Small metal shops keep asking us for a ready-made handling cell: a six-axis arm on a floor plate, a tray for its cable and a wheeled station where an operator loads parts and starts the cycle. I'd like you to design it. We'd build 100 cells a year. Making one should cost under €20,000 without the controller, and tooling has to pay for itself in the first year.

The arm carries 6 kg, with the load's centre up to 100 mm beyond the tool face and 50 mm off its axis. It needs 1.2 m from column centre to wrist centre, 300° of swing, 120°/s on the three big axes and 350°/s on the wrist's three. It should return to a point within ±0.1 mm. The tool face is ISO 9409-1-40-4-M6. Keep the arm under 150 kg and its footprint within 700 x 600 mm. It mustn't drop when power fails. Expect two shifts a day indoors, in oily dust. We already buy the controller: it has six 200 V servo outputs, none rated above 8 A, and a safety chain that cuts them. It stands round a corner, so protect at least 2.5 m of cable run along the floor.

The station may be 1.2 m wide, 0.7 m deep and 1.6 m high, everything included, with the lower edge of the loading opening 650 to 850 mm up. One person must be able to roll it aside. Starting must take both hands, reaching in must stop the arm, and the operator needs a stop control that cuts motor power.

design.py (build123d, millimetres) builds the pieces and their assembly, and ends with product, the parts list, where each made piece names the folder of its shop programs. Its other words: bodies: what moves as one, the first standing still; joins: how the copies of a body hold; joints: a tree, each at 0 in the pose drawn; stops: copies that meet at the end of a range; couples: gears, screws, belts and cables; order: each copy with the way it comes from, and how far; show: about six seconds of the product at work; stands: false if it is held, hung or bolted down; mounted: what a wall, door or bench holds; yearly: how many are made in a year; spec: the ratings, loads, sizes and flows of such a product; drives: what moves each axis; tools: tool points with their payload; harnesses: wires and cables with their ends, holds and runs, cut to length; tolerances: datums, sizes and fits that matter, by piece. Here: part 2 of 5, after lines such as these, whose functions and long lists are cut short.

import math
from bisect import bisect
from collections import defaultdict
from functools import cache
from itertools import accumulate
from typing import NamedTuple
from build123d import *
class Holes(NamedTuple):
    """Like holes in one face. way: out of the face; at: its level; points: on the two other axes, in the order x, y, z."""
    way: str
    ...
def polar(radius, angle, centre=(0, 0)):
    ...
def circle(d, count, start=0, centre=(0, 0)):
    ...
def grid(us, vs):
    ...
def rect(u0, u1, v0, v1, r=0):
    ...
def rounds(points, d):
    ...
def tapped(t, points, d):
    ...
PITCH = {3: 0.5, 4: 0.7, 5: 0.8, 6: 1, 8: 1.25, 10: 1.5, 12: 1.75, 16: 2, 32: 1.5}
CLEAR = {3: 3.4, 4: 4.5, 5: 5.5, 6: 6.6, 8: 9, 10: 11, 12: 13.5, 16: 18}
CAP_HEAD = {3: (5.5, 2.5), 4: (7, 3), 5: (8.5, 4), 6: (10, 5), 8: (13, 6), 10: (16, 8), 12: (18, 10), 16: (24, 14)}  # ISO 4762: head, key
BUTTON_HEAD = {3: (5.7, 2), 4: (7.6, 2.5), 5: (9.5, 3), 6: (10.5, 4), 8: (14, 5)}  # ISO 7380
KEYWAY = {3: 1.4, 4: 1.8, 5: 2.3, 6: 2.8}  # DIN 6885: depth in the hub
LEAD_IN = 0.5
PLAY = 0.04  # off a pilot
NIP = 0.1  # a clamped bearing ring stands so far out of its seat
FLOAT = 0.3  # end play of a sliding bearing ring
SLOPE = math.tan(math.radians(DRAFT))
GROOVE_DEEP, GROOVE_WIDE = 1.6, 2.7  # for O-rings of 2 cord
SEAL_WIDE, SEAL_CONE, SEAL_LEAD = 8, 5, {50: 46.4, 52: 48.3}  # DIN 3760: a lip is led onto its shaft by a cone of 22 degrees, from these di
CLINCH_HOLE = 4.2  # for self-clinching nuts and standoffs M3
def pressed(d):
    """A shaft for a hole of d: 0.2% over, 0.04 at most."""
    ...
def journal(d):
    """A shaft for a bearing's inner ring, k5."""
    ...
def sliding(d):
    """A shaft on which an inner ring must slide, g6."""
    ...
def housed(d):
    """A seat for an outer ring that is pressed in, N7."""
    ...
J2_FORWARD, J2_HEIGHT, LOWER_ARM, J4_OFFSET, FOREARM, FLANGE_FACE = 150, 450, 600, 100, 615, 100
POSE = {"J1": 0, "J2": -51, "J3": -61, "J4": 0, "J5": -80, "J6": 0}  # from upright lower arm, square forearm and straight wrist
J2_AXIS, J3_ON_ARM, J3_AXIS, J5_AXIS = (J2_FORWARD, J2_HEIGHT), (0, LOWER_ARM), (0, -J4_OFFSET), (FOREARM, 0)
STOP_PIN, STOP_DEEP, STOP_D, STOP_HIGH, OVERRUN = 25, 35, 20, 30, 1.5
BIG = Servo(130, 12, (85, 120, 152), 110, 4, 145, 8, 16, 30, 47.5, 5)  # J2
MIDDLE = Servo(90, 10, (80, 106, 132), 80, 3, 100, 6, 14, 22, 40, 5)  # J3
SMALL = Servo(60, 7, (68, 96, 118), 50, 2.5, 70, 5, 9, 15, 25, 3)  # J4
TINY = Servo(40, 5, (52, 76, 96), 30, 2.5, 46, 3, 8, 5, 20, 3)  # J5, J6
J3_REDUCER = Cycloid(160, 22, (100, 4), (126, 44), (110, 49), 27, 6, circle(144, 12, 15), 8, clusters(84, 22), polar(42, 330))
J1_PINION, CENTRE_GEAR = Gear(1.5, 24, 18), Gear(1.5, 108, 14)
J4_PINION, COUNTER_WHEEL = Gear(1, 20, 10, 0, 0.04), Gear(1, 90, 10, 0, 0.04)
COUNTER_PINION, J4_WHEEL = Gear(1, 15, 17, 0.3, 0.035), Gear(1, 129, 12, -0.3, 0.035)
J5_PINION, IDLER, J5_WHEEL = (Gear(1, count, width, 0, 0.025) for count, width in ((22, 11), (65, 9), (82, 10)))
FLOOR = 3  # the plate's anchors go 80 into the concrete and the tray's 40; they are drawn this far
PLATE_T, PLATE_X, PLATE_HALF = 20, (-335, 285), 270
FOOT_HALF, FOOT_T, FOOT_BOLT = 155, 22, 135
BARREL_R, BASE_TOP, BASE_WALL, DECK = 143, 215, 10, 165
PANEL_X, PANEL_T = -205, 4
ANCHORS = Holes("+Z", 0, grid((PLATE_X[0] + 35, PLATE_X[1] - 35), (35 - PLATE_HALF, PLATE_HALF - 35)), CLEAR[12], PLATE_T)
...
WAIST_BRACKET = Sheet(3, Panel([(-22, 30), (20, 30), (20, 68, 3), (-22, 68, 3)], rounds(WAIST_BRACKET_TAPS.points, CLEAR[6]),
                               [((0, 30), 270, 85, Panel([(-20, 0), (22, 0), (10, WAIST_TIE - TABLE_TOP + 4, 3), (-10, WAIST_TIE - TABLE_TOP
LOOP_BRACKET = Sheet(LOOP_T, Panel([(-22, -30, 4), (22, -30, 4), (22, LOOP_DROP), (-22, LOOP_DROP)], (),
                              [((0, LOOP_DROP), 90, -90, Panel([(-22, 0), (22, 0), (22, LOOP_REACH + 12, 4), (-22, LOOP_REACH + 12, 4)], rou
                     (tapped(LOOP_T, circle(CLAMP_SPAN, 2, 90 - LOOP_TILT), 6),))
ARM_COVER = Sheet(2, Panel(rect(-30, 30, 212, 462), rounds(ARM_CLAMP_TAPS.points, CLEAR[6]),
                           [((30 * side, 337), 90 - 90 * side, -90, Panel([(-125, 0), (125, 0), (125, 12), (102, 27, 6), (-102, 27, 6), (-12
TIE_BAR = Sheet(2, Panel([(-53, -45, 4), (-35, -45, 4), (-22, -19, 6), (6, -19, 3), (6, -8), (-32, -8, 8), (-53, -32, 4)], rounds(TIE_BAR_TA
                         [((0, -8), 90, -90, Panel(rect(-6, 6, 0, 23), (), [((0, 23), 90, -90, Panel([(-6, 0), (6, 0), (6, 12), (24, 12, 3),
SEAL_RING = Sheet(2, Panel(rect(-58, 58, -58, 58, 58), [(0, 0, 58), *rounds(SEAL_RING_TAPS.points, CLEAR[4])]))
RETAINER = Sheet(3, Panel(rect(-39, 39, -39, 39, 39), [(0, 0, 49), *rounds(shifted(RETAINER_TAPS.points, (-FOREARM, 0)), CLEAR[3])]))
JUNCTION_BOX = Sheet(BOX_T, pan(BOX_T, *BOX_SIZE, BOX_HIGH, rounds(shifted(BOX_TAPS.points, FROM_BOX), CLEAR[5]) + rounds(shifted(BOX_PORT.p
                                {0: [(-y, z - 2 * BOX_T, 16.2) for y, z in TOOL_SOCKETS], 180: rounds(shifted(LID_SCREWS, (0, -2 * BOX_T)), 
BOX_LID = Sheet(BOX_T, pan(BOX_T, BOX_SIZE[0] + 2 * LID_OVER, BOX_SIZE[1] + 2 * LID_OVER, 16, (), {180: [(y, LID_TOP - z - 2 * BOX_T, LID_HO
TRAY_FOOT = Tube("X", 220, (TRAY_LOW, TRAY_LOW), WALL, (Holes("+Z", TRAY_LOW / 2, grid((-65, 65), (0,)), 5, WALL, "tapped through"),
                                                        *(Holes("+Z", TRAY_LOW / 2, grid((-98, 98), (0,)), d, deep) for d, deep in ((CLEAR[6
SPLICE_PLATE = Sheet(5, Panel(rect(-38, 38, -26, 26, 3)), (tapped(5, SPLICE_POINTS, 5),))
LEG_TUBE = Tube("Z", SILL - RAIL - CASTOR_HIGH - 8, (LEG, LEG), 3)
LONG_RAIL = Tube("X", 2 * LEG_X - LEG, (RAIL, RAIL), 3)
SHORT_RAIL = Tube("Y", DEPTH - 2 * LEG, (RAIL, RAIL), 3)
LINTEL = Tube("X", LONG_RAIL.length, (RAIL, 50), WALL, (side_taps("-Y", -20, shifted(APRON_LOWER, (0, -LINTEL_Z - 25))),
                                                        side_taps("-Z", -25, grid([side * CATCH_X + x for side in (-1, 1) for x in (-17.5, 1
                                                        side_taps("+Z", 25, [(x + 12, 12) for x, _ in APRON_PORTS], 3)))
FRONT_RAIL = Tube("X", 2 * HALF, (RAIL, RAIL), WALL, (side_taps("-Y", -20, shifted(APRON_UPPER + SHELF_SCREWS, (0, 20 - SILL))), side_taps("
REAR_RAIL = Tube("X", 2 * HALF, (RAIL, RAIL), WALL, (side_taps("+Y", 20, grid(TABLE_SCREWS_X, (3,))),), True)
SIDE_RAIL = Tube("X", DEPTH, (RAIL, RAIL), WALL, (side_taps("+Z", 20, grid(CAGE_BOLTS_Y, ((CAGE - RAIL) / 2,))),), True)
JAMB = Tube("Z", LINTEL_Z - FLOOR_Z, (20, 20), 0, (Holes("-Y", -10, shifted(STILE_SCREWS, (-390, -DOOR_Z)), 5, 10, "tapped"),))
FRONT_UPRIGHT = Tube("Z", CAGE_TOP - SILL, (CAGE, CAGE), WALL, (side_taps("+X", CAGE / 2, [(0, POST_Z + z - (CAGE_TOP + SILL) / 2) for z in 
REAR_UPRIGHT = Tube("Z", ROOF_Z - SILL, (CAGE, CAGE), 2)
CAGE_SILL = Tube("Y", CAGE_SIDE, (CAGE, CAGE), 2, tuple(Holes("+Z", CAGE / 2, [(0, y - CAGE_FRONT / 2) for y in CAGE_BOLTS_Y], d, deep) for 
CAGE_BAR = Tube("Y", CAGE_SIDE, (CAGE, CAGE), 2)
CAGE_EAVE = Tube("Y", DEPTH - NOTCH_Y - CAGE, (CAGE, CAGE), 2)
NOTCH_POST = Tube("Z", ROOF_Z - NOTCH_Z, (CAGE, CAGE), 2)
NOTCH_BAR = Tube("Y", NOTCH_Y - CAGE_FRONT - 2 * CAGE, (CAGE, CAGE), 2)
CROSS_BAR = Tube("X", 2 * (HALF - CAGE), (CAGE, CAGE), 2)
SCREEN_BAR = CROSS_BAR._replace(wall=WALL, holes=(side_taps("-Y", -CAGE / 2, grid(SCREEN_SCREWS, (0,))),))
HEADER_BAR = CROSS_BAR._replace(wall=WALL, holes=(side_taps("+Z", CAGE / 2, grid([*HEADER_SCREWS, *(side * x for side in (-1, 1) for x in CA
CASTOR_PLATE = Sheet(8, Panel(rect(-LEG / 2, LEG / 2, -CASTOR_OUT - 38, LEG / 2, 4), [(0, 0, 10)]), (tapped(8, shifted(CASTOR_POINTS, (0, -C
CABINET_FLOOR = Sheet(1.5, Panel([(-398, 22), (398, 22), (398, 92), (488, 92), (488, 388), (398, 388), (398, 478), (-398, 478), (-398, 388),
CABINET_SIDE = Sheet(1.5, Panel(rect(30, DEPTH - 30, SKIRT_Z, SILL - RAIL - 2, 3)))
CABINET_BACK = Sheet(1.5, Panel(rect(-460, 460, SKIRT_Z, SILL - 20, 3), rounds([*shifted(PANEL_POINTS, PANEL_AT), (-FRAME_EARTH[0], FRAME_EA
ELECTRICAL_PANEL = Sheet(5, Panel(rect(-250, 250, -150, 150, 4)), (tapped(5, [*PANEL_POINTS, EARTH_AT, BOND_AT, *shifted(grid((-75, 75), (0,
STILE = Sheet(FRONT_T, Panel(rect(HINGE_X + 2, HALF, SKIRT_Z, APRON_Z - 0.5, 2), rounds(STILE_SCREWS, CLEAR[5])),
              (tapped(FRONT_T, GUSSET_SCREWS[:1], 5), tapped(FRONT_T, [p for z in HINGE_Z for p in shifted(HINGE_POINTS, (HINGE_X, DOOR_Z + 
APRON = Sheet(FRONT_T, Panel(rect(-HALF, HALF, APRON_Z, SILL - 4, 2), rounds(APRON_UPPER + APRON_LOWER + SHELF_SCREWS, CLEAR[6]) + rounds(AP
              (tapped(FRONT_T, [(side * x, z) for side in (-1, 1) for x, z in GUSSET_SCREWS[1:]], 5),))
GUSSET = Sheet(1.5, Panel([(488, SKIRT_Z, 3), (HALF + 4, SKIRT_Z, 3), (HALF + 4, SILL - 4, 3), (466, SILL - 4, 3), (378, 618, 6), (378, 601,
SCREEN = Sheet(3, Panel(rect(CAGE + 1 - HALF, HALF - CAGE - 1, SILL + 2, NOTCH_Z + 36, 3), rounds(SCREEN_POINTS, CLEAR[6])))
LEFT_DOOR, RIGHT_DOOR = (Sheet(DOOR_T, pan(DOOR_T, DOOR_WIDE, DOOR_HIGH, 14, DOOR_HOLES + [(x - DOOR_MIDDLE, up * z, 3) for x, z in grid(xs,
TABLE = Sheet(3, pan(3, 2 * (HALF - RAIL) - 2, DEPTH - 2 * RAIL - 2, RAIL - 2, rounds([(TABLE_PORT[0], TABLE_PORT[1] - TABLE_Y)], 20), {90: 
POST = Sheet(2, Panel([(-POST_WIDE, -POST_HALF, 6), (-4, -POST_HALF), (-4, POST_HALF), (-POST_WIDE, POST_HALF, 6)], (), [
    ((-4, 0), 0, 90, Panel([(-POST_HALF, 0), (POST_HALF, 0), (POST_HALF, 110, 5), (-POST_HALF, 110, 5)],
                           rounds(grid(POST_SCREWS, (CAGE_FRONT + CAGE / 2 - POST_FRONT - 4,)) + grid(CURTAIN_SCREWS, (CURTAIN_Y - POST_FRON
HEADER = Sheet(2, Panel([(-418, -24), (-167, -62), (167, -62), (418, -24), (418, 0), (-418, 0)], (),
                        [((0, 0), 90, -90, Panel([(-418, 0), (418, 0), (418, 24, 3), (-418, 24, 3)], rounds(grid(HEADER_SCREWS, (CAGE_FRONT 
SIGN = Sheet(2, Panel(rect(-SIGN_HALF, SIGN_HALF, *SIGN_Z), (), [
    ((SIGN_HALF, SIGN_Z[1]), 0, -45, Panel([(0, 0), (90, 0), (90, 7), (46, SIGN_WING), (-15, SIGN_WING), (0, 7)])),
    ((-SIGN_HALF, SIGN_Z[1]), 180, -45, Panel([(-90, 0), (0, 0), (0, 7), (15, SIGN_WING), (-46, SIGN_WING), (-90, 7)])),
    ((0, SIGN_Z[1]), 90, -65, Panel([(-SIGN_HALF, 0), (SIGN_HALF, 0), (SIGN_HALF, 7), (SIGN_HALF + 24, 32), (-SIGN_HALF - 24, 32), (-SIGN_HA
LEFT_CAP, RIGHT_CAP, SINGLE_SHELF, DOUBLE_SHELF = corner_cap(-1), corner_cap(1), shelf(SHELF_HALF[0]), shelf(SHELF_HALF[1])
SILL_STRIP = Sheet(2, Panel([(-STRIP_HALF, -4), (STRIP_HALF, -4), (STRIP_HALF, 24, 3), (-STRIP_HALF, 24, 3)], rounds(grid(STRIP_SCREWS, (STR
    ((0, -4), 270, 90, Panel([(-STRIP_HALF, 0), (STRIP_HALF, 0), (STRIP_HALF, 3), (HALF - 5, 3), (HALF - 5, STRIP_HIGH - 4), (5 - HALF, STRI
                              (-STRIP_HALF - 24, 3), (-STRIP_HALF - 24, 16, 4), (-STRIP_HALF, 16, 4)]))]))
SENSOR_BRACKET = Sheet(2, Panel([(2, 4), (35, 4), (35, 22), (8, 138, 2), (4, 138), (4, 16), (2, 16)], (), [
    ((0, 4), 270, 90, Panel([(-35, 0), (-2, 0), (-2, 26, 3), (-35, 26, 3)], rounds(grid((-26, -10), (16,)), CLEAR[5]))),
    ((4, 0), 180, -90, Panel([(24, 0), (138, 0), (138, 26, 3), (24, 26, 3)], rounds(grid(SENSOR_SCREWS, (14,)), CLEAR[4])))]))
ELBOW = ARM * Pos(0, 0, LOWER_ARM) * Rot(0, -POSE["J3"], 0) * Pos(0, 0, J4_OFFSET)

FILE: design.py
FORE = ELBOW * Rot(POSE["J4"], 0, 0)
WRIST = FORE * Pos(FOREARM, 0, 0) * Rot(0, -POSE["J5"], 0)
STATION = Pos(1475, -1192, FLOOR) * Rot(0, 0, -2)


# ================================================================ features
SKETCH_PLANE = {"X": Plane.YZ, "Y": Plane.XZ, "Z": Plane.XY}


def spot(axis, level, point=(0, 0)):
    place = list(point[:2])
    place.insert("XYZ".index(axis[-1]), level)
    return Vector(*place)


def outward(way):
    return spot(way, -1 if way[0] == "-" else 1)


def mouths(holes, lift=0):
    """Where a screw's head bears, lift above each hole's face or counterbore."""
    lift -= holes.sink[1] if holes.sink else 0
    return [Plane(spot(holes.way, holes.at, p) + outward(holes.way) * lift, z_dir=outward(holes.way)).location for p in holes.points]


def outline(corners):
    """A face from corners (u, v) or (u, v, radius)."""
    if isinstance(corners, Face):
        return corners
    turns = []
    for before, corner, after in zip(corners[-1:] + corners[:-1], corners, corners[1:] + corners[:1]):
        here, r = Vector(*corner[:2]), corner[2] if len(corner) > 2 else 0
        a, b = (Vector(*before[:2]) - here).normalized(), (Vector(*after[:2]) - here).normalized()
        half = math.radians(a.get_angle(b)) / 2
        turns.append([here + a * (r / math.tan(half)), here + (a + b).normalized() * (r / math.sin(half) - r), here + b * (r / math.tan(half))] if r else [here])
    return joined(turns)


def joined(turns):
    edges = []
    for turn, following in zip(turns, turns[1:] + turns[:1]):
        if len(turn) == 3:
            edges.append(Edge.make_three_point_arc(*turn))
        if (following[0] - turn[-1]).length > 1e-6:
            edges.append(Edge.make_line(turn[-1], following[0]))
    return Face(Wire(edges))


def hull(circles):
    """The face inside a band round circles (u, v, radius), given anticlockwise."""
    normals = [math.degrees(math.atan2(b[1] - a[1], b[0] - a[0]) - math.acos((a[2] - b[2]) / math.dist(a[:2], b[:2]))) for a, b in zip(circles, circles[1:] + circles[:1])]
    return joined([[Vector(*polar(c[2], a + (b - a) % 360 * k / 2, c)) for k in range(3)] for c, a, b in zip(circles, normals[-1:] + normals, normals)])


def sector(radii, angles, centre):
    start, end = angles
    return joined([[Vector(*polar(r, a, centre)) for a in (start, (start + end) / 2, end)][::way] for r, way in zip(radii, (-1, 1))])


def grown(corners, by):
    """Anticlockwise corners moved outward."""
    moved = []
    for before, corner, after in zip(corners[-1:] + corners[:-1], corners, corners[1:] + corners[:1]):
        a, b = (Vector(q[1] - p[1], p[0] - q[0]).normalized() for p, q in ((before, corner), (corner, after)))
        step = (a + b) * (by / (1 + a.dot(b)))
        radius = corner[2] + math.copysign(1, a.cross(b).Z) * by if len(corner) > 2 and corner[2] else 0
        moved.append((corner[0] + step.X, corner[1] + step.Y, radius))
    return moved


def sketched(axis, level, shape):
    return Pos(spot(axis, level)) * (SKETCH_PLANE[axis] * outline(shape))


def prism(axis, start, end, shape, mode=Mode.ADD):
    extrude(sketched(axis, start, shape), abs(end - start), dir=spot(axis, math.copysign(1, end - start)), mode=mode)


def drafted(axis, start, end, corners, mode=Mode.ADD, slope=SLOPE):
    """A prism that narrows from start to end."""
    loft([sketched(axis, start, corners), sketched(axis, end, grown(corners, -slope * abs(end - start)))], ruled=True, mode=mode)


def turned(profile, axis="Z", centre=(0, 0), mode=Mode.ADD):
    """Revolves corners (radius, level) or (radius, level, rounding)."""
    origin, along, across = spot(axis, 0, centre), spot(axis, 1), spot(axis, 0, polar(1, 7))
    revolve(Plane(origin, across, across.cross(along)) * outline(profile), Axis(origin, along), mode=mode)


def rod(d, start, end, axis="Z", centre=(0, 0), mode=Mode.ADD):
    add(Solid.make_cylinder(d / 2, abs(end - start), Plane(spot(axis, min(start, end), centre), z_dir=spot(axis, 1))), mode=mode)


def boss(d, start, end, axis, centre, mode=Mode.ADD, rounding=0):
    """A cast round that narrows from start to end."""
    turned([(0, start), (d / 2, start), (d / 2 - 2 * SLOPE * abs(end - start), end, rounding), (0, end)], axis, centre, mode)


def roof(pull, across, low, high, parting=0, reach=700):
    """Trims the body to two sides that lean in from the parting, for draft."""
    lean = SLOPE * reach / 3
    corners = [(parting, low), (parting + reach / 3, low + lean), (parting + reach / 3, high - lean), (parting, high), (parting - reach / 3, high - lean), (parting - reach / 3, low + lean)]
    prism(next(a for a in "XYZ" if a not in pull + across), -reach, reach, corners if pull < across else [c[::-1] for c in corners], Mode.INTERSECT)


def bore(*bores):
    for b in bores:
        out = -1 if b.way[0] == "-" else 1
        profile, level = [(0, b.at)], b.at
        for d, floor in b.steps:
            profile += [(d / 2 + LEAD_IN, level), (d / 2, level - out * LEAD_IN)] if d in b.seats else [(d / 2, level)]
            profile.append((d / 2, level := floor))
        turned([*profile, (0, level)], b.way[1], b.centre, Mode.SUBTRACT)


def drill(*patterns):
    for h in patterns:
        steps = [(h.d, h.depth), *([h.sink] if h.sink else [])]
        if h.kind == "tapped":
            steps.append((h.d - PITCH[h.d], h.passage or h.depth + 2 * PITCH[h.d]))
        if h.kind == "reamed":
            steps.append((h.d - 0.2, h.depth + 1))
        for d, depth in (step for step in steps if step[1]):
            add([Solid.make_cylinder(d / 2, depth, Plane(spot(h.way, h.at, p), z_dir=-outward(h.way))) for p in h.points], mode=Mode.SUBTRACT)
        for p in h.points * bool(h.passage):  # the drill's point
            add(Solid.make_cone(d / 2, 0, 0.3 * d, Plane(spot(h.way, h.at, p) - outward(h.way) * h.passage, z_dir=-outward(h.way))), mode=Mode.SUBTRACT)


def section(x, y0, y1, z0, z1, power, mid):
    """A full oval across X; both halves lean in from the parting at mid."""
    y, half, edges = (y0 + y1) / 2, (y1 - y0) / 2, []
    for high in (z1 - mid, z0 - mid):
        lean = SLOPE * abs(high)
        turns = [k * math.pi / 400 for k in range(401)]
        rise = [abs(math.sin(t)) ** (2 / power) if 0 < k < 400 else 0 for k, t in enumerate(turns)]
        fine = [Vector(x, y + (half - lean * r) * math.copysign(abs(math.cos(t)) ** (2 / power), math.cos(t)), mid + high * r) for t, r in zip(turns, rise)]
        run = [0, *accumulate((b - a).length for a, b in zip(fine, fine[1:]))]
        spots = [(bisect(run, s := run[-1] * k / 16) - 1, s) for k in range(1, 16)]
        points = [fine[0], *(fine[i] + (fine[i + 1] - fine[i]) * ((s - run[i]) / (run[i + 1] - run[i])) for i, s in spots), fine[-1]]
        ways = [Vector(0, -lean, way * high).normalized() * (run[-1] / 16) for way in (1, -1)]
        edges.append(Edge.make_spline(points, ways, parameters=list(range(17)), scale=False))
    return Wire(edges)


def flowing(rows, at=Plane.XY, count=16):
    """A smooth solid along X through rows (x, y0, y1, z0, z1, fullness, parting)."""
    rates = [[(v - u) / (b[0] - a[0]) for u, v in zip(a, b)] for a, b in zip(rows, rows[1:])]
    slopes = [rates[0], *([2 * p * q / (p + q) if p * q > 0 else 0 for p, q in zip(a, b)] for a, b in zip(rates, rates[1:])), rates[-1]]
    sections = []
    for i in range(count):
        x = rows[0][0] + (rows[-1][0] - rows[0][0]) * i / (count - 1)
        k = min(bisect([r[0] for r in rows], x), len(rows) - 1) - 1
        h = rows[k + 1][0] - rows[k][0]
        t = (x - rows[k][0]) / h
        row = [(1 + 2 * t) * (1 - t) ** 2 * a + t * (1 - t) ** 2 * h * p + t * t * (3 - 2 * t) * b + t * t * (t - 1) * h * q for a, b, p, q in zip(rows[k], rows[k + 1], slopes[k], slopes[k + 1])]
        sections.append(at * section(*row))
    return Solid.make_loft(sections)


def fold(panel, t, place):
    add(place * Solid.extrude(outline(panel.corners), (0, 0, t)))
    for at, way, angle, flange in panel.flanges:
        edge, height = place * Pos(*at) * Rot(0, 0, way - 90), 2 * t if angle > 0 else -t
        root = [c[0] for c in flange.corners if c[1] == 0]
        add(edge * Solid.revolve(sketched("Y", 0, rect(min(root), max(root), 0, t)), abs(angle), Axis((0, 0, height), (angle, 0, 0))))
        fold(flange, t, edge * Pos(0, 0, height) * Rot(angle, 0, 0) * Pos(0, 0, -height))
    if panel.holes:
        add([place * (Solid.extrude(outline(h), (0, 0, t)) if isinstance(h, list) else Pos(*h[:2]) * Solid.make_cylinder(h[2] / 2, t)) for h in panel.holes], mode=Mode.SUBTRACT)


def folded(sheet):
    with BuildPart() as piece:
        fold(sheet.panel, sheet.t, Location())
        drill(*sheet.taps)
    return piece.part


def sawn(tube):
    (u, v), half = (side / 2 for side in tube.size), tube.length / 2
    with BuildPart() as piece:
        prism(tube.axis, -half, half, rect(-u, u, -v, v, tube.wall + 1))
        if tube.wall:
            prism(tube.axis, -half, half, grown(rect(-u, u, -v, v, tube.wall + 1), -tube.wall), Mode.SUBTRACT)
        if tube.mitred:
            prism("Z", -v, v, [(-half, -u), (half, -u), (half - 2 * u, u), (2 * u - half, u)], Mode.INTERSECT)
        drill(*tube.holes)
    return piece.part


def tip_radius(gear):
    return gear.module * (gear.teeth / 2 + 1 + gear.shift)


def teeth(gear, start=0):
    """Involute teeth of 20 degrees, one of them on +X."""
    pitch, pressure = gear.module * gear.teeth / 2, math.radians(20)
    base, tip = pitch * math.cos(pressure), tip_radius(gear)
    root = tip - 2.25 * gear.module
    thick = gear.module * (math.pi / 2 + 2 * gear.shift * math.tan(pressure)) - gear.backlash

    def half(radius):
        roll = math.acos(min(1, base / radius))
        return math.degrees(thick / 2 / pitch + math.tan(pressure) - pressure - math.tan(roll) + roll)

    radii = [max(root, base), (max(root, base) + tip) / 2, tip]
    flanks = []
    for k in range(gear.teeth):
        for side in (-1, 1):
            points = [Vector(*polar(r, 360 * k / gear.teeth + side * half(r))) for r in (root, *radii)]
            flanks += [points[:1], points[1:]] if side < 0 else [points[:0:-1], points[:1]]
    prism("Z", start, start + gear.width, joined(flanks))


def through_bore(d, start, end):
    turned([(0, start), (d / 2 + LEAD_IN, start), (d / 2, start + LEAD_IN), (d / 2, end - LEAD_IN), (d / 2 + LEAD_IN, end), (0, end)], mode=Mode.SUBTRACT)


def keyed_bore(d, key, start, end):
    through_bore(d, start, end)
    prism("Z", start, end, rect(0, d / 2 + KEYWAY[key], -key / 2, key / 2), Mode.SUBTRACT)


def meshed(gear, angle, way, other):
    """The angle at which other stands when it meshes with gear, from which it lies toward way."""
    return way + 180 + 180 / other.teeth + (way - angle) * gear.teeth / other.teeth


# ================================================================ castings; stock is what the foundry leaves on machined faces
def base_body(stock=0):
    with BuildPart() as body:
        drafted("Z", -stock, FOOT_T, grown(rect(-FOOT_HALF, FOOT_HALF, -FOOT_HALF, FOOT_HALF, 18), SLOPE * stock))
        fillet(body.edges().group_by(Axis.Z)[-1], 3)
        turned([(0, 5), (BARREL_R + 8, 5), (BARREL_R + 7.5, FOOT_T - 1), (BARREL_R, FOOT_T + 6, 12), (BARREL_R - 5, BASE_TOP - 1, 9), (120, BASE_TOP - 1), (119, BASE_TOP), *([(118, BASE_TOP + stock)] if stock else []), (0, BASE_TOP + stock)])
        drafted("Z", -stock, 172, grown(rect(PANEL_X - 5.9, -60, -94, 94, 9), SLOPE * stock))  # connector box
        with BuildPart():  # the waist's stop meets this lug
            foot, root = PLINTH_Z
            half = [(PLINTH_HALF + SLOPE * (root - foot), foot), (PLINTH_HALF, root, 4), (J1_LUG_HALF, root, 3), (J1_LUG_HALF - SLOPE * (J1_LUG_TOP - root), J1_LUG_TOP, 2)]
            prism("X", J1_LUG_X[0] - 1, J1_LUG_X[1] + 1, half + [(-y, *rest) for y, *rest in half[::-1]])
            roof("Z", "X", *J1_LUG_X, foot - 1)
        for point in LIFTING_TAPS.points:
            boss(46, 120, LIFTING_TAPS.at + stock, "Y", point)
        drafted("X", 124, DRAIN_TAP.at, rect(-40, 40, 148, 210, 5))  # flat round the drain
        drafted("X", 125, BASE_MARK.at, rect(-30, 30, 166, 182, 4))  # pad of the zero mark
        if not stock:
            prism("X", PANEL_X, PANEL_X - 20, rect(-100, 100, -1, 180), Mode.SUBTRACT)
    return body.part


def base_room(stock=0):
    inside = BARREL_R - BASE_WALL
    with BuildPart() as room:
        turned([(0, -10), (inside + 1, -10), (inside - 4, 198, 8), (110, 198, 8), (108, DECK + 2, 8), (78, DECK + 2), (76, DECK), *([(75, DECK - stock)] if stock else []), (0, DECK - stock)])
        drafted("X", PANEL_X - 20, -100, rect(-70, 70, 22, 158, 12))
        drafted("Z", 205, 50, rect(-54, -6, 112, 150, 8), Mode.SUBTRACT)  # backs the lifting bosses
        drafted("Z", 205, CARRIER_SEAT, rect(100, 150, -13, 13), Mode.SUBTRACT)  # ribs that keep drain and outlet apart from the wiring
        drafted("Z", 205, DECK + 1, rect(-13, 13, -150, -80), Mode.SUBTRACT)
        drafted("X", -122, EARTH_TAP.at, rect(-90, -45, 10, 47, 6), Mode.SUBTRACT)  # takes the earth screw
    return room.part


@cache
def make_base():
    with BuildPart() as base:
        add(base_body())
        add(base_room(), mode=Mode.SUBTRACT)
        bore(BASE_BORE)
        turned([(0, DECK), (PIPE_SEAT / 2 + PIPE_LEAD_IN, DECK), (PIPE_SEAT / 2, DECK + PIPE_LEAD_IN), (0, DECK + PIPE_LEAD_IN)], mode=Mode.SUBTRACT)
        for ends in FOOT_RELIEFS:
            prism("Z", 0, RELIEF_HIGH, hull(rounds(ends, RELIEF_R)), Mode.SUBTRACT)
        prism("Z", 0, FOOT_DOWEL.depth, hull(FOOT_SLOT), Mode.SUBTRACT)
        drill(FOOT_HOLES, FOOT_DOWEL, DECK_HOLES, DECK_DOWEL, PIPE_TAPS, PANEL_TAPS, LIFTING_TAPS, DRAIN_TAP, J1_OUTLET, SIDE_TAP, EARTH_TAP, BASE_MARK)
    return base.part


def turret_body(stock=0):
    shelf = hull([(0, 0, TABLE_R - 10), (-128, 0, 20), (-130, -90, 16), (-49, -151, 16)])
    with BuildPart() as table:
        prism("Z", TABLE_LOW - 4 * stock, TABLE_TOP - 5, hull([(0, 0, TABLE_R), (*J1_MOTOR, 31)]))
        fillet(table.edges().group_by(Axis.Z)[-1], 9)
        prism("Z", TABLE_LOW - 4 * stock, 290, hull([(90, 0, 45), (STOP_R, 0, STOP_BOSS)]))
        roof("Y", "Z", TABLE_LOW - stock - 3.5 if stock else 100, TABLE_TOP - 6)
    with BuildPart() as pad:  # of the J1 motor and the cable brackets
        prism("Z", 280, TABLE_TOP + 4 * stock, shelf)
        roof("Y", "X", -200, 26)
        roof("Y", "Z", 294, TABLE_TOP + stock + 3.5 if stock else 400)
    with BuildPart() as neck:
        add(flowing(NECK_ROWS, Plane((0, 0, 0), (0, 0, 1), (0, 1, 0))))
        roof("Y", "Z", 274, 500)
    with BuildPart() as body:
        add([table.part, pad.part, neck.part])
        turned([(0, -25), (SHOULDER_R - 1, -25, 12), (SHOULDER_R, 0), (SHOULDER_R - SLOPE * (J2_CASE_Y + stock), J2_CASE_Y + stock), (0, J2_CASE_Y + stock)], "Y", J2_AXIS)
        for start, point in zip((35, 0), J2_STOP_HOLES.points):
            boss(2 * STOP_BOSS, start, J2_STOP_HOLES.at, "Y", point)
        drafted("Y", 0, J2_CASE_Y + stock, rect(J2_FORWARD - 28, J2_FORWARD + 28, J2_HEIGHT + 100, J2_HEIGHT + SHOULDER_R + 3, 3))  # pad on the shoulder
        with BuildPart():  # collar round the cable pipe
            rod(88, 300, TABLE_TOP)
            roof("Y", "Z", 200, TABLE_TOP - 0.5)
    return body.part


def turret_room():
    """The J2 motor and its plugs lie between two ribs."""
    with BuildPart() as room:
        drafted("Y", J2_MOTOR_BORE.at, -135, [(61, 539, 88), (61, 390, 40), (72, 328, 12), (132, 328, 10), (142, 298, 10), (202, 298, 12), (208, 365, 60), (239, 420, 70), (239, 539, 88)], slope=SLOPE * 0.8)
        for point in J2_STOP_HOLES.points:
            boss(2 * STOP_BOSS - 4, 30, 6, "Y", point, Mode.SUBTRACT, 4)
    return room.part


@cache
def make_turret():
    with BuildPart() as turret:
        add(turret_body())
        add(turret_room(), mode=Mode.SUBTRACT)
        bore(WAIST_BORE, J1_MOTOR_BORE, J2_CASE_BORE, J2_MOTOR_BORE)
        drill(J1_CASE_TAPS, J1_MOTOR_TAPS, J2_CASE_TAPS, J2_MOTOR_TAPS, J1_GREASE_TAP, J2_OUTLET, J1_STOP_HOLE, J2_STOP_HOLES, WAIST_BRACKET_TAPS, WAIST_POST_TAP, LOOP_BRACKET_TAPS, *TURRET_MARKS)
    return turret.part


ALONG_ARM = Plane((0, 0, 0), (0, 0, 1), (-1, 0, 0))


def arm_loft(rows):
    return flowing([(z, y0, y1, -front, -behind, n, mid) for z, y0, y1, behind, front, n, mid in rows], ALONG_ARM)


def lower_arm_body(stock=0):
    with BuildPart() as body:
        add(arm_loft(ARM_ROWS))
        for r, (y0, y1), centre in ((HUB_R, HUB_Y, (0, 0)), (HEAD_R, HEAD_Y, J3_ON_ARM)):
            with BuildPart():
                rim = [(r - 18, y1), (r - 8, y1 - 9, 16), (r, y0 + 36, 20), (r, y0 + 4, 4), (r - 8, y0)]
                turned([(0, y1 + 3 * stock), *([(r - 18, y1 + 3 * stock), *rim, (r - 8, y0 - 3 * stock)] if stock else rim), (0, y0 - 3 * stock)], "Y", centre)
                if stock:
                    roof("X", "Y", y0 - stock - 2.5, y1 + stock + 2.5)
        with BuildPart():  # pad of the conduit's clamps
            prism("Y", 150, ARM_PAD_Y + 3 * stock, hull([(0, ARM_CLAMPS[0], 30), (0, ARM_CLAMPS[1], 30)]))
            roof("X", "Y", 100, ARM_PAD_Y + stock + 1)
        with BuildPart():  # flats round the hub
            prism("Y", 80, 125, [(0, 0), polar(HUB_R - 2, -106), *(polar(HUB_R + 6, angle) for angle in (-90, -66, -38, -8)), (HUB_R - 2, 0)])
            roof("X", "Y", 93, 117)
        add(arm_loft(ARM_LUG))
        for x in (74, -84):  # lug that meets the shoulder's stops
            drafted("X", 0, x, rect(72.5, 112, 93, 136, 5))
        with BuildPart():  # rib whose two ends meet the elbow's stop
            prism("Y", J3_LUG_Y[0] - 5, J3_LUG_Y[1] + 5, sector(J3_LUG_R, J3_LUG, J3_ON_ARM))
            roof("X", "Y", *J3_LUG_Y)
    return body.part


def lower_arm_room():
    with BuildPart() as room:
        add(arm_loft(ARM_ROOM))
        prism("Y", 155, ARM_PAD_Y + 10, hull([(0, z, 20) for z in ARM_WINDOW]))
    return room.part


@cache
def make_lower_arm():
    with BuildPart() as arm:
        add(lower_arm_body())
        add(lower_arm_room(), mode=Mode.SUBTRACT)
        bore(*ARM_SEATS, *ARM_RECESSES, LUG_BORE)
        for corners in LUG_FACES:
            prism("Y", LUG_BORE.at, HUB_Y[0], corners, Mode.SUBTRACT)
        drill(HUB_HOLES, HEAD_HOLES, *ARM_DOWELS, *GREASE_TAPS, ARM_CLAMP_TAPS, *ARM_MARKS)
    return arm.part


REAR_FLANGE = [(min(y, RING_Y[1] - 0.5), z, r) for y, z, r in grown(REAR_COVER, -4)]


def elbow_body(stock=0):
    with BuildPart() as body:
        drafted("X", GEARBOX_BACK, SPLIT_X + stock, grown(GEARBOX, SLOPE * (SPLIT_X - GEARBOX_BACK)))
        drafted("X", GEARBOX_BACK, ELBOW_REAR - stock, ELBOW_BODY)
        boss(112, GEARBOX_BACK, J4_MOTOR_X, "X", COUNTER, rounding=5)
        rod(2 * RING_R, RING_Y[0], RING_Y[1] + stock, "Y", J3_AXIS)
        prism("Y", RING_Y[0], RING_Y[1] + stock, RING_WEB)
        with BuildPart():
            prism("X", ELBOW_REAR + 2, SPLIT_X - 1, SADDLE)
            rod(124, 0, RING_Y[1], "Y", J3_AXIS, Mode.SUBTRACT)
        prism("X", ELBOW_REAR - stock, ELBOW_REAR + REAR_WALL, REAR_FLANGE)  # wall that closes the rear cover
        boss(16, ELBOW_REAR + 1, ELBOW_REAR + 19, "X", REAR_TAPS.points[-1], rounding=3)
        with BuildPart():  # pad of the junction box
            prism("Z", 76, ELBOW_TOP + 3 * stock, [(-52, -40, 6), (GEARBOX_BACK, -43), (GEARBOX_BACK, 34), (-52, 31, 6)])
            roof("X", "Z", 0, ELBOW_TOP + stock + 3, GEARBOX_BACK)
    return body.part


def elbow_room(stock=0):
    with BuildPart() as room:
        drafted("X", ELBOW_REAR - 10, J4_MOTOR_X - 3, ELBOW_ROOM, slope=SLOPE / 2)
        boss(80, J4_MOTOR_X, REAR_BEARING_X - stock, "X", (0, 0), Mode.SUBTRACT)
        drafted("X", J4_MOTOR_X, REAR_BEARING_X + 3, rect(-24, 24, -60, -20, 5), Mode.SUBTRACT)
        boss(2 * STOP_BOSS - 4, 80, 26, "Y", J3_STOP_HOLE.points[0], Mode.SUBTRACT)
        for point in REAR_TAPS.points[:-1] + TIE_BAR_TAP.points:
            boss(24, J4_MOTOR_X, ELBOW_REAR - 12, "X", point, Mode.SUBTRACT)
    return room.part


J4_MOTOR_SEAT = rect(J4_MOTOR[0] - 33, J4_MOTOR[0] + 33, J4_MOTOR[1] - 33, J4_MOTOR[1] + 33, 11)

@cache
def make_elbow_housing():
    with BuildPart() as housing:
        add(elbow_body())
        add(elbow_room(), mode=Mode.SUBTRACT)
        prism("X", ELBOW_REAR, J4_MOTOR_X, J4_MOTOR_SEAT, Mode.SUBTRACT)
        bore(*GEAR_ROOMS, REAR_BEARING_BORE, J4_MOTOR_BORE, RING_BORE, *PLUG_WAYS)
        drill(RING_TAPS, GEARBOX_TAPS, GEARBOX_DOWELS, J4_MOTOR_TAPS, REAR_TAPS, BOX_TAPS, BOX_PORT, TIE_BAR_TAP, ELBOW_EARTH_TAPS, J3_STOP_HOLE, ELBOW_MARK)
    return housing.part


def rear_cover_body(stock=0):
    with BuildPart() as body:
        drafted("X", ELBOW_REAR + stock, REAR_SINKS.at, grown(REAR_COVER, SLOPE * stock))
        fillet(body.edges().group_by(Axis.X)[0], 8)
    return body.part


def rear_cover_room():
    with BuildPart() as room:
        drafted("X", ELBOW_REAR - 5, REAR_SINKS.at + 5, grown(REAR_COVER, -5 * SLOPE - 5))
        fillet(room.edges().group_by(Axis.X)[0], 4)
        prism("X", ELBOW_REAR + 10, ELBOW_REAR - 6, grown(REAR_COVER, -COVER_RIM))
        boss(46, COVER_REAR, COVER_REAR + 10, "X", GLAND_TAP.points[0], Mode.SUBTRACT)
        for y, z in REAR_TAPS.points:  # ribs that take the screws
            drafted("X", COVER_REAR, ELBOW_REAR + 12, rect(*sorted((y - math.copysign(11, y), y + math.copysign(70, y))), z - 11, z + (60 if z > 0 else 11), 10), Mode.SUBTRACT)
    return room.part


@cache
def make_rear_cover():
    with BuildPart() as cover:
        add(rear_cover_body())
        add(rear_cover_room(), mode=Mode.SUBTRACT)
        bore(GLAND_SEAT)
        drill(REAR_HOLES, REAR_SINKS, GLAND_TAP)
    return cover.part


def forearm_body(stock=0):
    with BuildPart() as body:
        add(flowing(FOREARM_ROWS, count=22))
        for cheek, y0, y1 in ((GEAR_CHEEK, GEAR_SIDE - stock - 1.5, -27), (CABLE_CHEEK, 27, CABLE_SIDE + stock + 1.5)):
            with BuildPart():
                prism("Y", GEAR_SIDE - 3 * stock, CABLE_SIDE + 3 * stock, hull(cheek))
                for point in CABLE_COVER_TAPS.points[:4] * (cheek is CABLE_CHEEK):  # bosses of the cover's screws
                    rod(15, 0, CABLE_SIDE + 3 * stock, "Y", point)
                roof("Z", "Y", y0, y1)
        if stock:
            roof("Z", "X", ROOT_X - stock - 1, 690)
            for side in (-60, 60):
                drafted("Z", side, 0, grown(FORK_GAP, -stock), Mode.SUBTRACT)
        else:
            prism("X", ROOT_X, 0, rect(-60, 60, -60, 60), Mode.SUBTRACT)
            prism("Z", -60, 60, FORK_GAP, Mode.SUBTRACT)
    return body.part


def forearm_room():
    with BuildPart() as room:
        add(flowing(FOREARM_ROOM))
        boss(20, -50, 3 - FORK_HALF, "Y", TIE_POST_TAP.points[0], Mode.SUBTRACT)
    return room.part


@cache
def make_forearm():
    with BuildPart() as forearm:
        add(forearm_body())
        add(forearm_room(), mode=Mode.SUBTRACT)
        prism("Y", GEAR_SIDE, GEAR_FLOOR, hull(GEAR_CAVITY), Mode.SUBTRACT)
        prism("Y", CABLE_SIDE, CABLE_FLOOR, hull(CABLE_WAY), Mode.SUBTRACT)
        prism("Y", CABLE_SIDE, -FORK_HALF, MOTOR_WINDOW, Mode.SUBTRACT)
        bore(ROOT_BORE, J5_BORE, TRUNNION_BORE, HYPOID_BORE, IDLER_BORE)
        drill(ROOT_TAPS, IDLER_TAPS, HYPOID_HOLES, RETAINER_TAPS, GEAR_COVER_TAPS, CABLE_COVER_TAPS, TIE_POST_TAP, CLIP_TAP, FOREARM_EARTH_TAPS, *FOREARM_MARKS)
    return forearm.part


def wrist_body(stock=0):
    with BuildPart() as body:
        prism("Y", -WRIST_HALF - 2 * stock, WRIST_HALF + 2 * stock, [(c[0] + 2 * stock * (c[0] == WRIST_FACE), *c[1:]) for c in WRIST_SIDE])
        roof("Z", "X", WRIST_BACK + 0.2, WRIST_FACE + stock + 1.5)
        roof("Z", "Y", -WRIST_HALF - stock - 1.5, WRIST_HALF + stock + 1.5)
    return body.part


def wrist_room():
    with BuildPart() as room:
        drafted("X", WRIST_FACE + 10, -63, rect(-23, 23, -24, 24, 12), slope=SLOPE / 3)
        drafted("X", WRIST_FACE + 10, 0, rect(15, 27, -6, 6, 3), slope=SLOPE / 3)  # the motor's leads lie in this groove as it slides in
    return room.part


@cache
def make_wrist_body():
    with BuildPart() as wrist:
        add(wrist_body())
        add(wrist_room(), mode=Mode.SUBTRACT)
        bore(J6_BORE, WRIST_PORT, WRIST_PILOT)
        drill(WRIST_TAPS, WRIST_DOWELS, J6_TAPS, WRIST_MARK)
    return wrist.part


# ================================================================ machined pieces of the arm
def chamfered(profile, *corners, size=LEAD_IN):
    """The profile with those corners broken."""
    result = []
    for k, corner in enumerate(profile):
        ends = (Vector(*profile[k - 1]), Vector(*profile[(k + 1) % len(profile)]))
        result += [tuple(Vector(*corner) + (end - Vector(*corner)).normalized() * size)[:2] for end in ends] if k in corners else [corner]
    return result


def stepped(outside, inside=()):
    """Half a section from steps (diameter, from, to), with a lead-in at each end. A gap between two steps is a cone."""
    out = [(d / 2, z) for d, *ends in outside for z in ends]
    back = [(d / 2, z) for d, *ends in inside for z in ends][::-1] or [(0, out[-1][1]), (0, out[0][1])]
    return chamfered(out + back, 0, len(out) - 1, *((len(out), len(out + back) - 1) if inside else ()))


CABLE_PIPE = ([(84, DECK - PIPE_FLANGE, DECK), (PIPE_SEAT - 2 * PLAY, DECK, DECK + 16), (PIPE_D, DECK + 16, PIPE_TOP - SEAL_CONE - LEAD_IN),
               (SEAL_LEAD[PIPE_D], PIPE_TOP - 2 * LEAD_IN, PIPE_TOP)], [(PIPE_BORE, DECK - PIPE_FLANGE, PIPE_TOP)])
PIPE_GROOVE = (48.5, DECK + 9, DECK + 9 + GROOVE_WIDE)
PIPE_HOLES = Holes("-Z", DECK - PIPE_FLANGE, PIPE_TAPS.points, CLEAR[5], PIPE_FLANGE)
ADAPTER = ([(120 - PLAY, J3_MOTOR_Y, RING_Y[1]), (J3_REDUCER.outside, RING_Y[1], J3_CASE_Y)], [(MIDDLE.pilot, J3_MOTOR_Y, RING_Y[1]), (J3_REDUCER.spigot[0], RING_Y[1], J3_CASE_Y)])
ADAPTER_HOLES = Holes("-Z", RING_Y[1], J3_REDUCER.case_points, CLEAR[6], J3_CASE_Y - RING_Y[1])
ADAPTER_TAPS = Holes("-Z", J3_MOTOR_Y, circle(MIDDLE.circle, 4, 45), 6, 12, "tapped")
J3_OUTLET = Holes("+Y", J3_REDUCER.outside / 2, [(0, RING_Y[1] + 6)], 8, 10, "tapped", passage=31)  # from between motor and reducer
SPINDLE_END, THREAD_END, WHEEL_X, SHOULDER_X = -29, REAR_BEARING_X + 2, SECOND_STAGE_X + 2, FRONT_BEARING_X + 12
REAR_SEAT, WHEEL_SEAT, SEAL_LAND = 40, 42, 52
# The rear inner ring passes the thread's crests, slides on a ground seat and meets no shoulder, so the lock nut sets the pair's preload: 4 N m gives 500 N.
SPINDLE = ([(REAR_SEAT - PLAY, SPINDLE_END, THREAD_END - 1), (sliding(REAR_SEAT), THREAD_END, -2), (41, -2, WHEEL_X - 6), (pressed(WHEEL_SEAT), WHEEL_X - 6, WHEEL_X + J4_WHEEL.width),
            (journal(45), WHEEL_X + J4_WHEEL.width, SHOULDER_X), (SEAL_LEAD[SEAL_LAND], SHOULDER_X, SHOULDER_X + LEAD_IN), (SEAL_LAND, SHOULDER_X + SEAL_CONE, ROOT_X),
            (76 - PLAY, ROOT_X, SPINDLE_FACE)], [(25, SPINDLE_END, SPINDLE_FACE)])
CIRCLIP_GROOVE = (39.5, WHEEL_X - 1.85, WHEEL_X)  # DIN 471, shaft 42
PULLER_TAPS = tapped(J4_WHEEL.width, circle(80, 2, 90), 6)
SPINDLE_HOLES = Holes("+Z", SPINDLE_FACE, ROOT_TAPS.points, CLEAR[5], SPINDLE_FACE - ROOT_X)
SPINDLE_SINKS = Holes("-Z", ROOT_X, ROOT_TAPS.points, CLEAR[5], 0, sink=(10, 5.5))
COUNTER_WHEEL_X = (FIRST_STAGE_X + 1, FIRST_STAGE_X + 1 + COUNTER_WHEEL.width)  # its teeth run 2.25 behind the circlip
SPINDLE_KEY, COUNTER_KEY = (WHEEL_SEAT / 2 - 3.5, WHEEL_X + 6, 6, 10), (3.5, sum(COUNTER_WHEEL_X) / 2, 4, 8)  # floor, middle, width, length
COUNTERSHAFT = ([(journal(10), FIRST_STAGE_X - 6, FIRST_STAGE_X), (pressed(12), FIRST_STAGE_X, COUNTER_WHEEL_X[1]),
                 (12, COUNTER_WHEEL_X[1] + COUNTER_PINION.width, SPLIT_X), (10 - PLAY / 4, SPLIT_X, SPLIT_X + 6)],)  # its tip slides into the cover's bearing
CENTRE_SHOULDER, SUN_SEAT = J1_BEARING_Z - CENTRE_GEAR_Z, 62
CENTRE_SPIGOT = (SUN_SEAT - PLAY / 4, -3, 0)
CENTRE_HUB = ([(66, CENTRE_GEAR.width, CENTRE_SHOULDER), (journal(60), CENTRE_SHOULDER, CENTRE_SHOULDER + 10)], [(PIPE_D + 3, CENTRE_SPIGOT[1], CENTRE_SHOULDER + 10)])
CENTRE_HOLES = Holes("+Z", CENTRE_GEAR.width, circle(80, 6), CLEAR[4], CENTRE_GEAR.width)
J5_HUB = ([(36, J5_WHEEL.width, 18 - NIP), (30 - PLAY / 4, 18 - NIP, 34 - FLOAT)],)  # it ends short of the wrist, so the screws clamp the inner ring
J5_HOLES = Holes("-Z", 0, WRIST_TAPS.points, CLEAR[4], 34, sink=(8, 5))
J5_DOWELS = Holes("-Z", 0, WRIST_DOWELS.points, WRIST_DOWELS.d, J5_HOLES.depth + 1, "reamed")
IDLER_SEAT, COUNTER_SEAT, J5_PINION_SEAT = housed(30), 12, 10
# The idler's bearing is held between a shoulder and a circlip; its seat is ground into a relief
IDLER_BACK, IDLER_FRONT, IDLER_GROOVE_WIDE = -1, 12.5, 1.3
IDLER_HUB = ([(33, IDLER_BACK, 0), (35, IDLER.width, IDLER_FRONT)], [(26, IDLER_BACK, 0), (IDLER_SEAT, 0, IDLER_FRONT)])
IDLER_RELIEF = (30.4, 0, IDLER_GROOVE_WIDE)
IDLER_GROOVE = (31.4, IDLER.width, IDLER.width + IDLER_GROOVE_WIDE)  # DIN 472, bore 30
IDLER_INSET = (J5_WHEEL.width - IDLER.width) / 2
STUB_FLANGE, STUB_SHOULDER = 4.5, 8.5
IDLER_STUB = ([(50, 0, STUB_FLANGE), (14, STUB_FLANGE, STUB_SHOULDER), (10, STUB_SHOULDER, STUB_SHOULDER + IDLER.width - NIP)],)
STUB_HOLES = Holes("+Z", STUB_FLANGE, STUB_POINTS, 6, STUB_FLANGE)  # 0.5 to slide each way
STUB_TAP = Holes("+Z", IDLER_STUB[0][-1][2], [(0, 0)], 5, 11, "tapped")
IDLER_HOLES = Holes("+Z", IDLER.width, STUB_POINTS[::2], 4, IDLER.width)  # the key reaches the stub's screws through them
WRIST_SHIM = ([(37, 0, 4 + NIP)], [(30.1, 0, 4 + NIP)])
DRUM_D, DRUM_Y = 28, (CABLE_FLOOR + 3, CABLE_SIDE - 2)  # the half drum on the trunnion's end, to which the J6 leads are tied
TRUNNION = ([(pressed(18), 24, WRIST_HALF), (journal(20), WRIST_HALF, CABLE_FLOOR), (23, CABLE_FLOOR, CABLE_FLOOR + 1), (DRUM_D, CABLE_FLOOR + 1, DRUM_Y[1])], [(14, 24, DRUM_Y[0]), (22, *DRUM_Y)])
DRUM_FLAT, DRUM_HOLE = -4, Holes("+Y", DRUM_D / 2, [(0, DRUM_Y[1] - 6)], 4, 4)
STOP = ([(pressed(STOP_PIN), -STOP_DEEP, 0), (STOP_D, 0, STOP_HIGH)],)
STOP_TAP = Holes("+Z", STOP_HIGH, [(0, 0)], 8, 10, "tapped")  # for a puller
TOOL_FLANGE = ([(52, J6_OUT_X - 2, FLANGE_FACE - 11), (64, FLANGE_FACE - 11, FLANGE_FACE - 6), (50 - PLAY / 2, FLANGE_FACE - 6, FLANGE_FACE)],
               [(44, J6_OUT_X - 2, J6_OUT_X), (8, J6_OUT_X, TOOL_HOLES.at), (25, TOOL_HOLES.at, FLANGE_FACE)])


def lathed(steps, *holes):
    with BuildPart() as piece:
        turned(stepped(*steps))
        drill(*holes)
    return piece.part


def key_outline(key):
    _, middle, width, length = key
    return rect(-width / 2, width / 2, middle - length / 2, middle + length / 2, width / 2)


def keyed_gear(gear, d, key, *holes):
    with BuildPart() as piece:
        teeth(gear)
        keyed_bore(d, key, 0, gear.width)
        drill(*holes)
    return piece.part


def make_floor_plate():
    with BuildPart() as plate:
        prism("Z", -PLATE_T, 0, rect(*PLATE_X, -PLATE_HALF, PLATE_HALF, 3))
        drill(ANCHORS, PLATE_TAPS, PLATE_DOWELS)
    return plate.part


def make_cable_pipe():
    floor, start, end = PIPE_GROOVE
    with BuildPart() as pipe:
        turned(stepped(*CABLE_PIPE))
        turned(rect(floor / 2, PIPE_SEAT / 2, start, end), mode=Mode.SUBTRACT)
        drill(PIPE_HOLES)
    return pipe.part


def make_motor_adapter():
    return lathed(ADAPTER, ADAPTER_HOLES, ADAPTER_TAPS, J3_OUTLET)


def make_spindle():
    with BuildPart() as spindle:
        turned(stepped(*SPINDLE))
        turned(rect(CIRCLIP_GROOVE[0] / 2, WHEEL_SEAT, *CIRCLIP_GROOVE[1:]), mode=Mode.SUBTRACT)
        prism("X", SPINDLE_KEY[0], 30, key_outline(SPINDLE_KEY), Mode.SUBTRACT)
        drill(SPINDLE_HOLES, SPINDLE_SINKS)
    return spindle.part


def make_countershaft():
    with BuildPart() as shaft:
        turned(stepped(*COUNTERSHAFT))
        teeth(COUNTER_PINION, COUNTER_WHEEL_X[1])
        prism("X", COUNTER_KEY[0], 10, key_outline(COUNTER_KEY), Mode.SUBTRACT)
    return shaft.part


def hub(steps):
    turned(stepped([(steps[0][0], 1, steps[0][2]), *steps[1:]]))


def make_centre_gear():
    with BuildPart() as gear:
        teeth(CENTRE_GEAR)
        hub(CENTRE_HUB[0])
        turned(stepped([(*CENTRE_SPIGOT[:2], 1)]))
        through_bore(*CENTRE_HUB[1][0])
        drill(CENTRE_HOLES)
    return gear.part


def make_j5_wheel():
    with BuildPart() as gear:
        teeth(J5_WHEEL)
        hub(J5_HUB[0])
        drill(J5_HOLES, J5_DOWELS)
    return gear.part


def make_idler():
    with BuildPart() as gear:
        teeth(IDLER)
        rod(IDLER_SEAT, 0, IDLER.width, mode=Mode.SUBTRACT)
        turned(stepped(*IDLER_HUB))
        for d, start, end in (IDLER_RELIEF, IDLER_GROOVE):
            rod(d, start, end, mode=Mode.SUBTRACT)
        drill(IDLER_HOLES)
    return gear.part


def make_j1_pinion():
    return keyed_gear(J1_PINION, BIG.shaft, BIG.key)


def make_j4_pinion():
    return keyed_gear(J4_PINION, SMALL.shaft, SMALL.key)


def make_counter_wheel():
    return keyed_gear(COUNTER_WHEEL, COUNTER_SEAT, COUNTER_KEY[2])


def make_j4_wheel():
    return keyed_gear(J4_WHEEL, WHEEL_SEAT, SPINDLE_KEY[2], PULLER_TAPS)


def make_j5_pinion():
    return keyed_gear(J5_PINION, J5_PINION_SEAT, TINY.key)


def make_idler_stub():
    return lathed(IDLER_STUB, STUB_HOLES, STUB_TAP)


def make_wrist_shim():
    return lathed(WRIST_SHIM)


def make_stop_pin():
    return lathed(STOP, STOP_TAP)


def make_trunnion():
    with BuildPart() as trunnion:
        turned(stepped(*TRUNNION))
        prism("Z", *DRUM_Y, rect(-DRUM_D, DRUM_FLAT, -DRUM_D, DRUM_D), Mode.SUBTRACT)
        drill(DRUM_HOLE)
    return trunnion.part


def make_tool_flange():
    return lathed(TOOL_FLANGE, TOOL_TAPS, TOOL_DOWEL, TOOL_HOLES, FLANGE_DOWELS, FLANGE_MARK)


def make_gearbox_cover():
    with BuildPart() as cover:
        prism("X", SPLIT_X, FACE_X, GEARBOX)
        fillet(cover.edges().group_by(Axis.X)[-1], 3)
        bore(COVER_BORE, COUNTER_BORE)
        drill(COVER_HOLES, COVER_DOWELS, J4_GREASE_TAP, J4_INLET, SEAL_RING_TAPS, COVER_MARK)
    return cover.part


def cover_holes(taps):
    return Holes("+Z", SIDE_COVER_T, taps.points, CLEAR[4], SIDE_COVER_T, sink=(8, 3))


J5_GREASE_TAPS = tapped(SIDE_COVER_T, [(482, 14), (574, -28)], 8)  # inlet and outlet


def side_cover(cheek, taps, *holes):
    with BuildPart() as cover:
        prism("Z", 0, SIDE_COVER_T, hull(cheek))
        fillet(cover.edges().group_by(Axis.Z)[-1], 4)
        drill(cover_holes(taps), *holes)
    return cover.part


def make_gear_cover():
    return side_cover(GEAR_CHEEK, GEAR_COVER_TAPS, J5_GREASE_TAPS)


def make_cable_cover():
    return side_cover(CABLE_CHEEK, CABLE_COVER_TAPS)


# ================================================================ sheet and tube pieces
def make_connector_panel():
    return folded(CONNECTOR_PANEL)


def make_base_bracket():
    return folded(BASE_BRACKET)


def make_waist_bracket():
    return folded(WAIST_BRACKET)


def make_loop_bracket():
    return folded(LOOP_BRACKET)


def make_arm_cover():
    return folded(ARM_COVER)


def make_tie_bar():
    return folded(TIE_BAR)


def make_seal_ring():
    return folded(SEAL_RING)


def make_retainer():
    return folded(RETAINER)


def make_junction_box():
    return folded(JUNCTION_BOX)


def make_box_lid():
    return folded(BOX_LID)


def make_splice_plate():
    return folded(SPLICE_PLATE)


def make_castor_plate():
    return folded(CASTOR_PLATE)


def make_cabinet_floor():
    return folded(CABINET_FLOOR)


def make_cabinet_side():
    return folded(CABINET_SIDE)


def make_cabinet_back():
    return folded(CABINET_BACK)


def make_electrical_panel():
    return folded(ELECTRICAL_PANEL)


def make_stile():
    return folded(STILE)


def make_apron():
    return folded(APRON)


def make_gusset():
    return folded(GUSSET)


def make_left_door():
    return folded(LEFT_DOOR)


def make_right_door():
    return folded(RIGHT_DOOR)


def make_table():
    return folded(TABLE)


def make_screen():
    return folded(SCREEN)


def make_post():
    return folded(POST)


def make_header():
    return folded(HEADER)


def make_sign():
    return folded(SIGN)


def make_left_cap():
    return folded(LEFT_CAP)


def make_right_cap():
    return folded(RIGHT_CAP)


def make_single_shelf():
    return folded(SINGLE_SHELF)


def make_double_shelf():
    return folded(DOUBLE_SHELF)


def make_sensor_bracket():
    return folded(SENSOR_BRACKET)


def make_sill_strip():
    return folded(SILL_STRIP)


def make_tray_foot():
    return sawn(TRAY_FOOT)


def make_leg_tube():
    return sawn(LEG_TUBE)


def make_long_rail():
    return sawn(LONG_RAIL)


def make_short_rail():
    return sawn(SHORT_RAIL)


def make_lintel():
    return sawn(LINTEL)

def make_front_rail():
    return sawn(FRONT_RAIL)


def make_rear_rail():
    return sawn(REAR_RAIL)


def make_side_rail():
    return sawn(SIDE_RAIL)


def make_jamb():
    return sawn(JAMB)


def make_front_upright():
    return sawn(FRONT_UPRIGHT)


def make_rear_upright():
    return sawn(REAR_UPRIGHT)


def make_cage_sill():
    return sawn(CAGE_SILL)


def make_cage_bar():
    return sawn(CAGE_BAR)


def make_cage_eave():
    return sawn(CAGE_EAVE)


def make_notch_post():
    return sawn(NOTCH_POST)


def make_notch_bar():
    return sawn(NOTCH_BAR)


def make_cross_bar():
    return sawn(CROSS_BAR)


def make_screen_bar():
    return sawn(SCREEN_BAR)


def make_header_bar():
    return sawn(HEADER_BAR)


def bare_board(size):
    with BuildPart() as board:
        prism("Z", 0, 1.6, rect(-size[0] / 2, size[0] / 2, -size[1] / 2, size[1] / 2))
        drill(Holes("+Z", 1.6, board_holes(size), 3.2, 1.6))
    return board.part


def make_encoder_board():
    return bare_board(ENCODER_BOARD)


def make_signal_board():
    return bare_board(SIGNAL_BOARD)


def make_station_board():
    return bare_board(STATION_BOARD)


# ================================================================ bought pieces
def hexagon(across):
    return circle(across / math.cos(math.pi / 6), 6)


def octagon(across, diagonal, r=0):
    a, b = across / 2, diagonal / math.sqrt(2) - across / 2
    return [(u, v, r) for u, v in ((a, -b), (a, b), (b, a), (-b, a), (-a, b), (-a, -b), (-b, -a), (b, -a))]


@cache
def make_screw(standard, d, length):
    with BuildPart() as screw:
        shank = [(0, -length), (0.4 * d, -length), (d / 2, 0.1 * d - length)]
        if standard == "ISO4762":
            (head, key), top = CAP_HEAD[d], d
            turned([*shank, (d / 2, 0), (head / 2, 0), (head / 2, 0.9 * d), (head / 2 - 0.1 * d, d), (0, d)])
        elif standard == "ISO7380":
            (head, key), top = BUTTON_HEAD[d], 0.55 * d
            turned([*shank, (d / 2, 0), (head / 2, 0), (head / 2, 0.08 * d), (0.36 * head, top, 0.45 * d), (0, top)])
        else:
            key, top = BUTTON_HEAD[d][1], 0
            turned([*shank, (d / 2, -0.62 * d), (1.12 * d, 0), (0, 0)])
        prism("Z", top, top - 0.4 * d, hexagon(key), Mode.SUBTRACT)
    return screw.part


@cache
def make_anchor():
    with BuildPart() as anchor:
        rod(16, 0, FLOOR)
        rod(12, FLOOR, 41)
    return anchor.part


def make_ring(bore_d, outside, high):
    with BuildPart() as ring:
        rod(outside, 0, high)
        if bore_d:
            rod(bore_d, 0, high, mode=Mode.SUBTRACT)
    return ring.part


def make_nut(d, across, high):
    with BuildPart() as nut:
        prism("Z", 0, high, hexagon(across))
        rod(d, 0, high, mode=Mode.SUBTRACT)
    return nut.part


def make_lock_nut():
    with BuildPart() as nut:
        turned([(20, 0), (25, 0), (29, 2), (29, 9), (20, 9)])
        with PolarLocations(29, 4):
            Box(5, 6, 20, mode=Mode.SUBTRACT)
    return nut.part


def make_standoff(d, across, high, stud):
    with BuildPart() as post:
        prism("Z", 0, high, hexagon(across))
        rod(d, -stud, 0)
        rod(d, high - 7, high, mode=Mode.SUBTRACT)
    return post.part


def make_o_ring(bore_d):
    with BuildPart() as ring:
        Torus(bore_d / 2 + 1, 1)
    return ring.part


def o_ring_groove(bore_d, level, into):
    add(Pos(0, 0, level + min(0, GROOVE_DEEP * into)) * make_ring(bore_d + 2 - GROOVE_WIDE, bore_d + 2 + GROOVE_WIDE, GROOVE_DEEP), mode=Mode.SUBTRACT)


def make_shaft_seal(d, outside):
    with BuildPart() as seal:
        turned([(d / 2 + 1, 0), (outside / 2, 0), (outside / 2, SEAL_WIDE), (outside / 2 - 2, SEAL_WIDE), (outside / 2 - 2, 2), (d / 2 + 3, 2), (d / 2 + 3, 7), (d / 2 + 1, 7), (d / 2, 5.5), (d / 2, 5)])
    return seal.part


def make_key(key):
    with BuildPart() as piece:
        prism("X", key[0], key[0] + key[2], key_outline(key))
    return piece.part


def make_circlip():
    floor, _, end = CIRCLIP_GROOVE
    with BuildPart() as clip:
        rod(floor + 9, end - 1.75, end)
        prism("Z", end - 1.75, end, rect(16, 26, -7, 7, 2))
        prism("Z", end - 1.75, end, rect(0, 30, -1.5, 1.5), Mode.SUBTRACT)
        drill(Holes("+Z", end, [(0, 0)], floor, 2), Holes("+Z", end, grid((23,), (-4, 4)), 2.5, 2))
    return clip.part


def make_idler_circlip():
    floor, _, end = IDLER_GROOVE
    start = end - 1.2
    with BuildPart() as clip:
        rod(floor, start, end)
        rod(floor - 6, start, end, mode=Mode.SUBTRACT)
        eyes = [polar(13, angle) for angle in (-22, 22)]
        for eye in eyes:
            rod(4.2, start, end, centre=eye)
        prism("Z", start, end, rect(0, floor, -2.5, 2.5), Mode.SUBTRACT)
        drill(Holes("+Z", end, eyes, 2, end - start))
    return clip.part


def make_diamond_pin(d, long):
    """Round where it is pressed in; its head bears on two lands, at +X and -X."""
    with BuildPart() as pin:
        rod(d - PLAY / 2, long / 2, long)
        prism("Z", long / 2, long, [(0.7 * d, 0), (0, 0.35 * d), (-0.7 * d, 0), (0, -0.35 * d)], Mode.INTERSECT)
        rod(d + 0.01, 0, long / 2)
    return pin.part


def make_pipe_bush():
    with BuildPart() as bush:
        r = pressed(PIPE_BORE) / 2
        turned([(r - 1, -8), (r, -7), (r, 0), (r + 2.5, 0), (r + 2.5, 2, 1), (r - 2, 2, 3), (r - 2, -7)])
    return bush.part


def make_flush_plug(d):
    with BuildPart() as plug:
        turned(stepped([(d, -0.75 * d, 0)]))
        prism("Z", 0, -0.4 * d, hexagon(d / 2), Mode.SUBTRACT)
    return plug.part


def make_clinch_nut():
    with BuildPart() as nut:
        turned([(1.5, -0.9), (CLINCH_HOLE / 2, -0.9), (CLINCH_HOLE / 2, 0), (3.15, 0), (3.15, 1.5), (1.5, 1.5)])
    return nut.part


def make_screw_plug():
    with BuildPart() as plug:
        turned([(0, -9), (5, -9), (5, 0), (7.5, 0), (7.5, 4, 1), (0, 4)])
        prism("Z", 0, 4, hexagon(5), Mode.SUBTRACT)
    return plug.part


def collar_d(m):
    return m.shaft + (6 if m.frame > 60 else 3)


def motor_points(m):
    return circle(m.circle, 4, 45)


def flange_holes(m):
    return Holes("+Z", 0, motor_points(m), CLEAR[m.screw], m.flange)
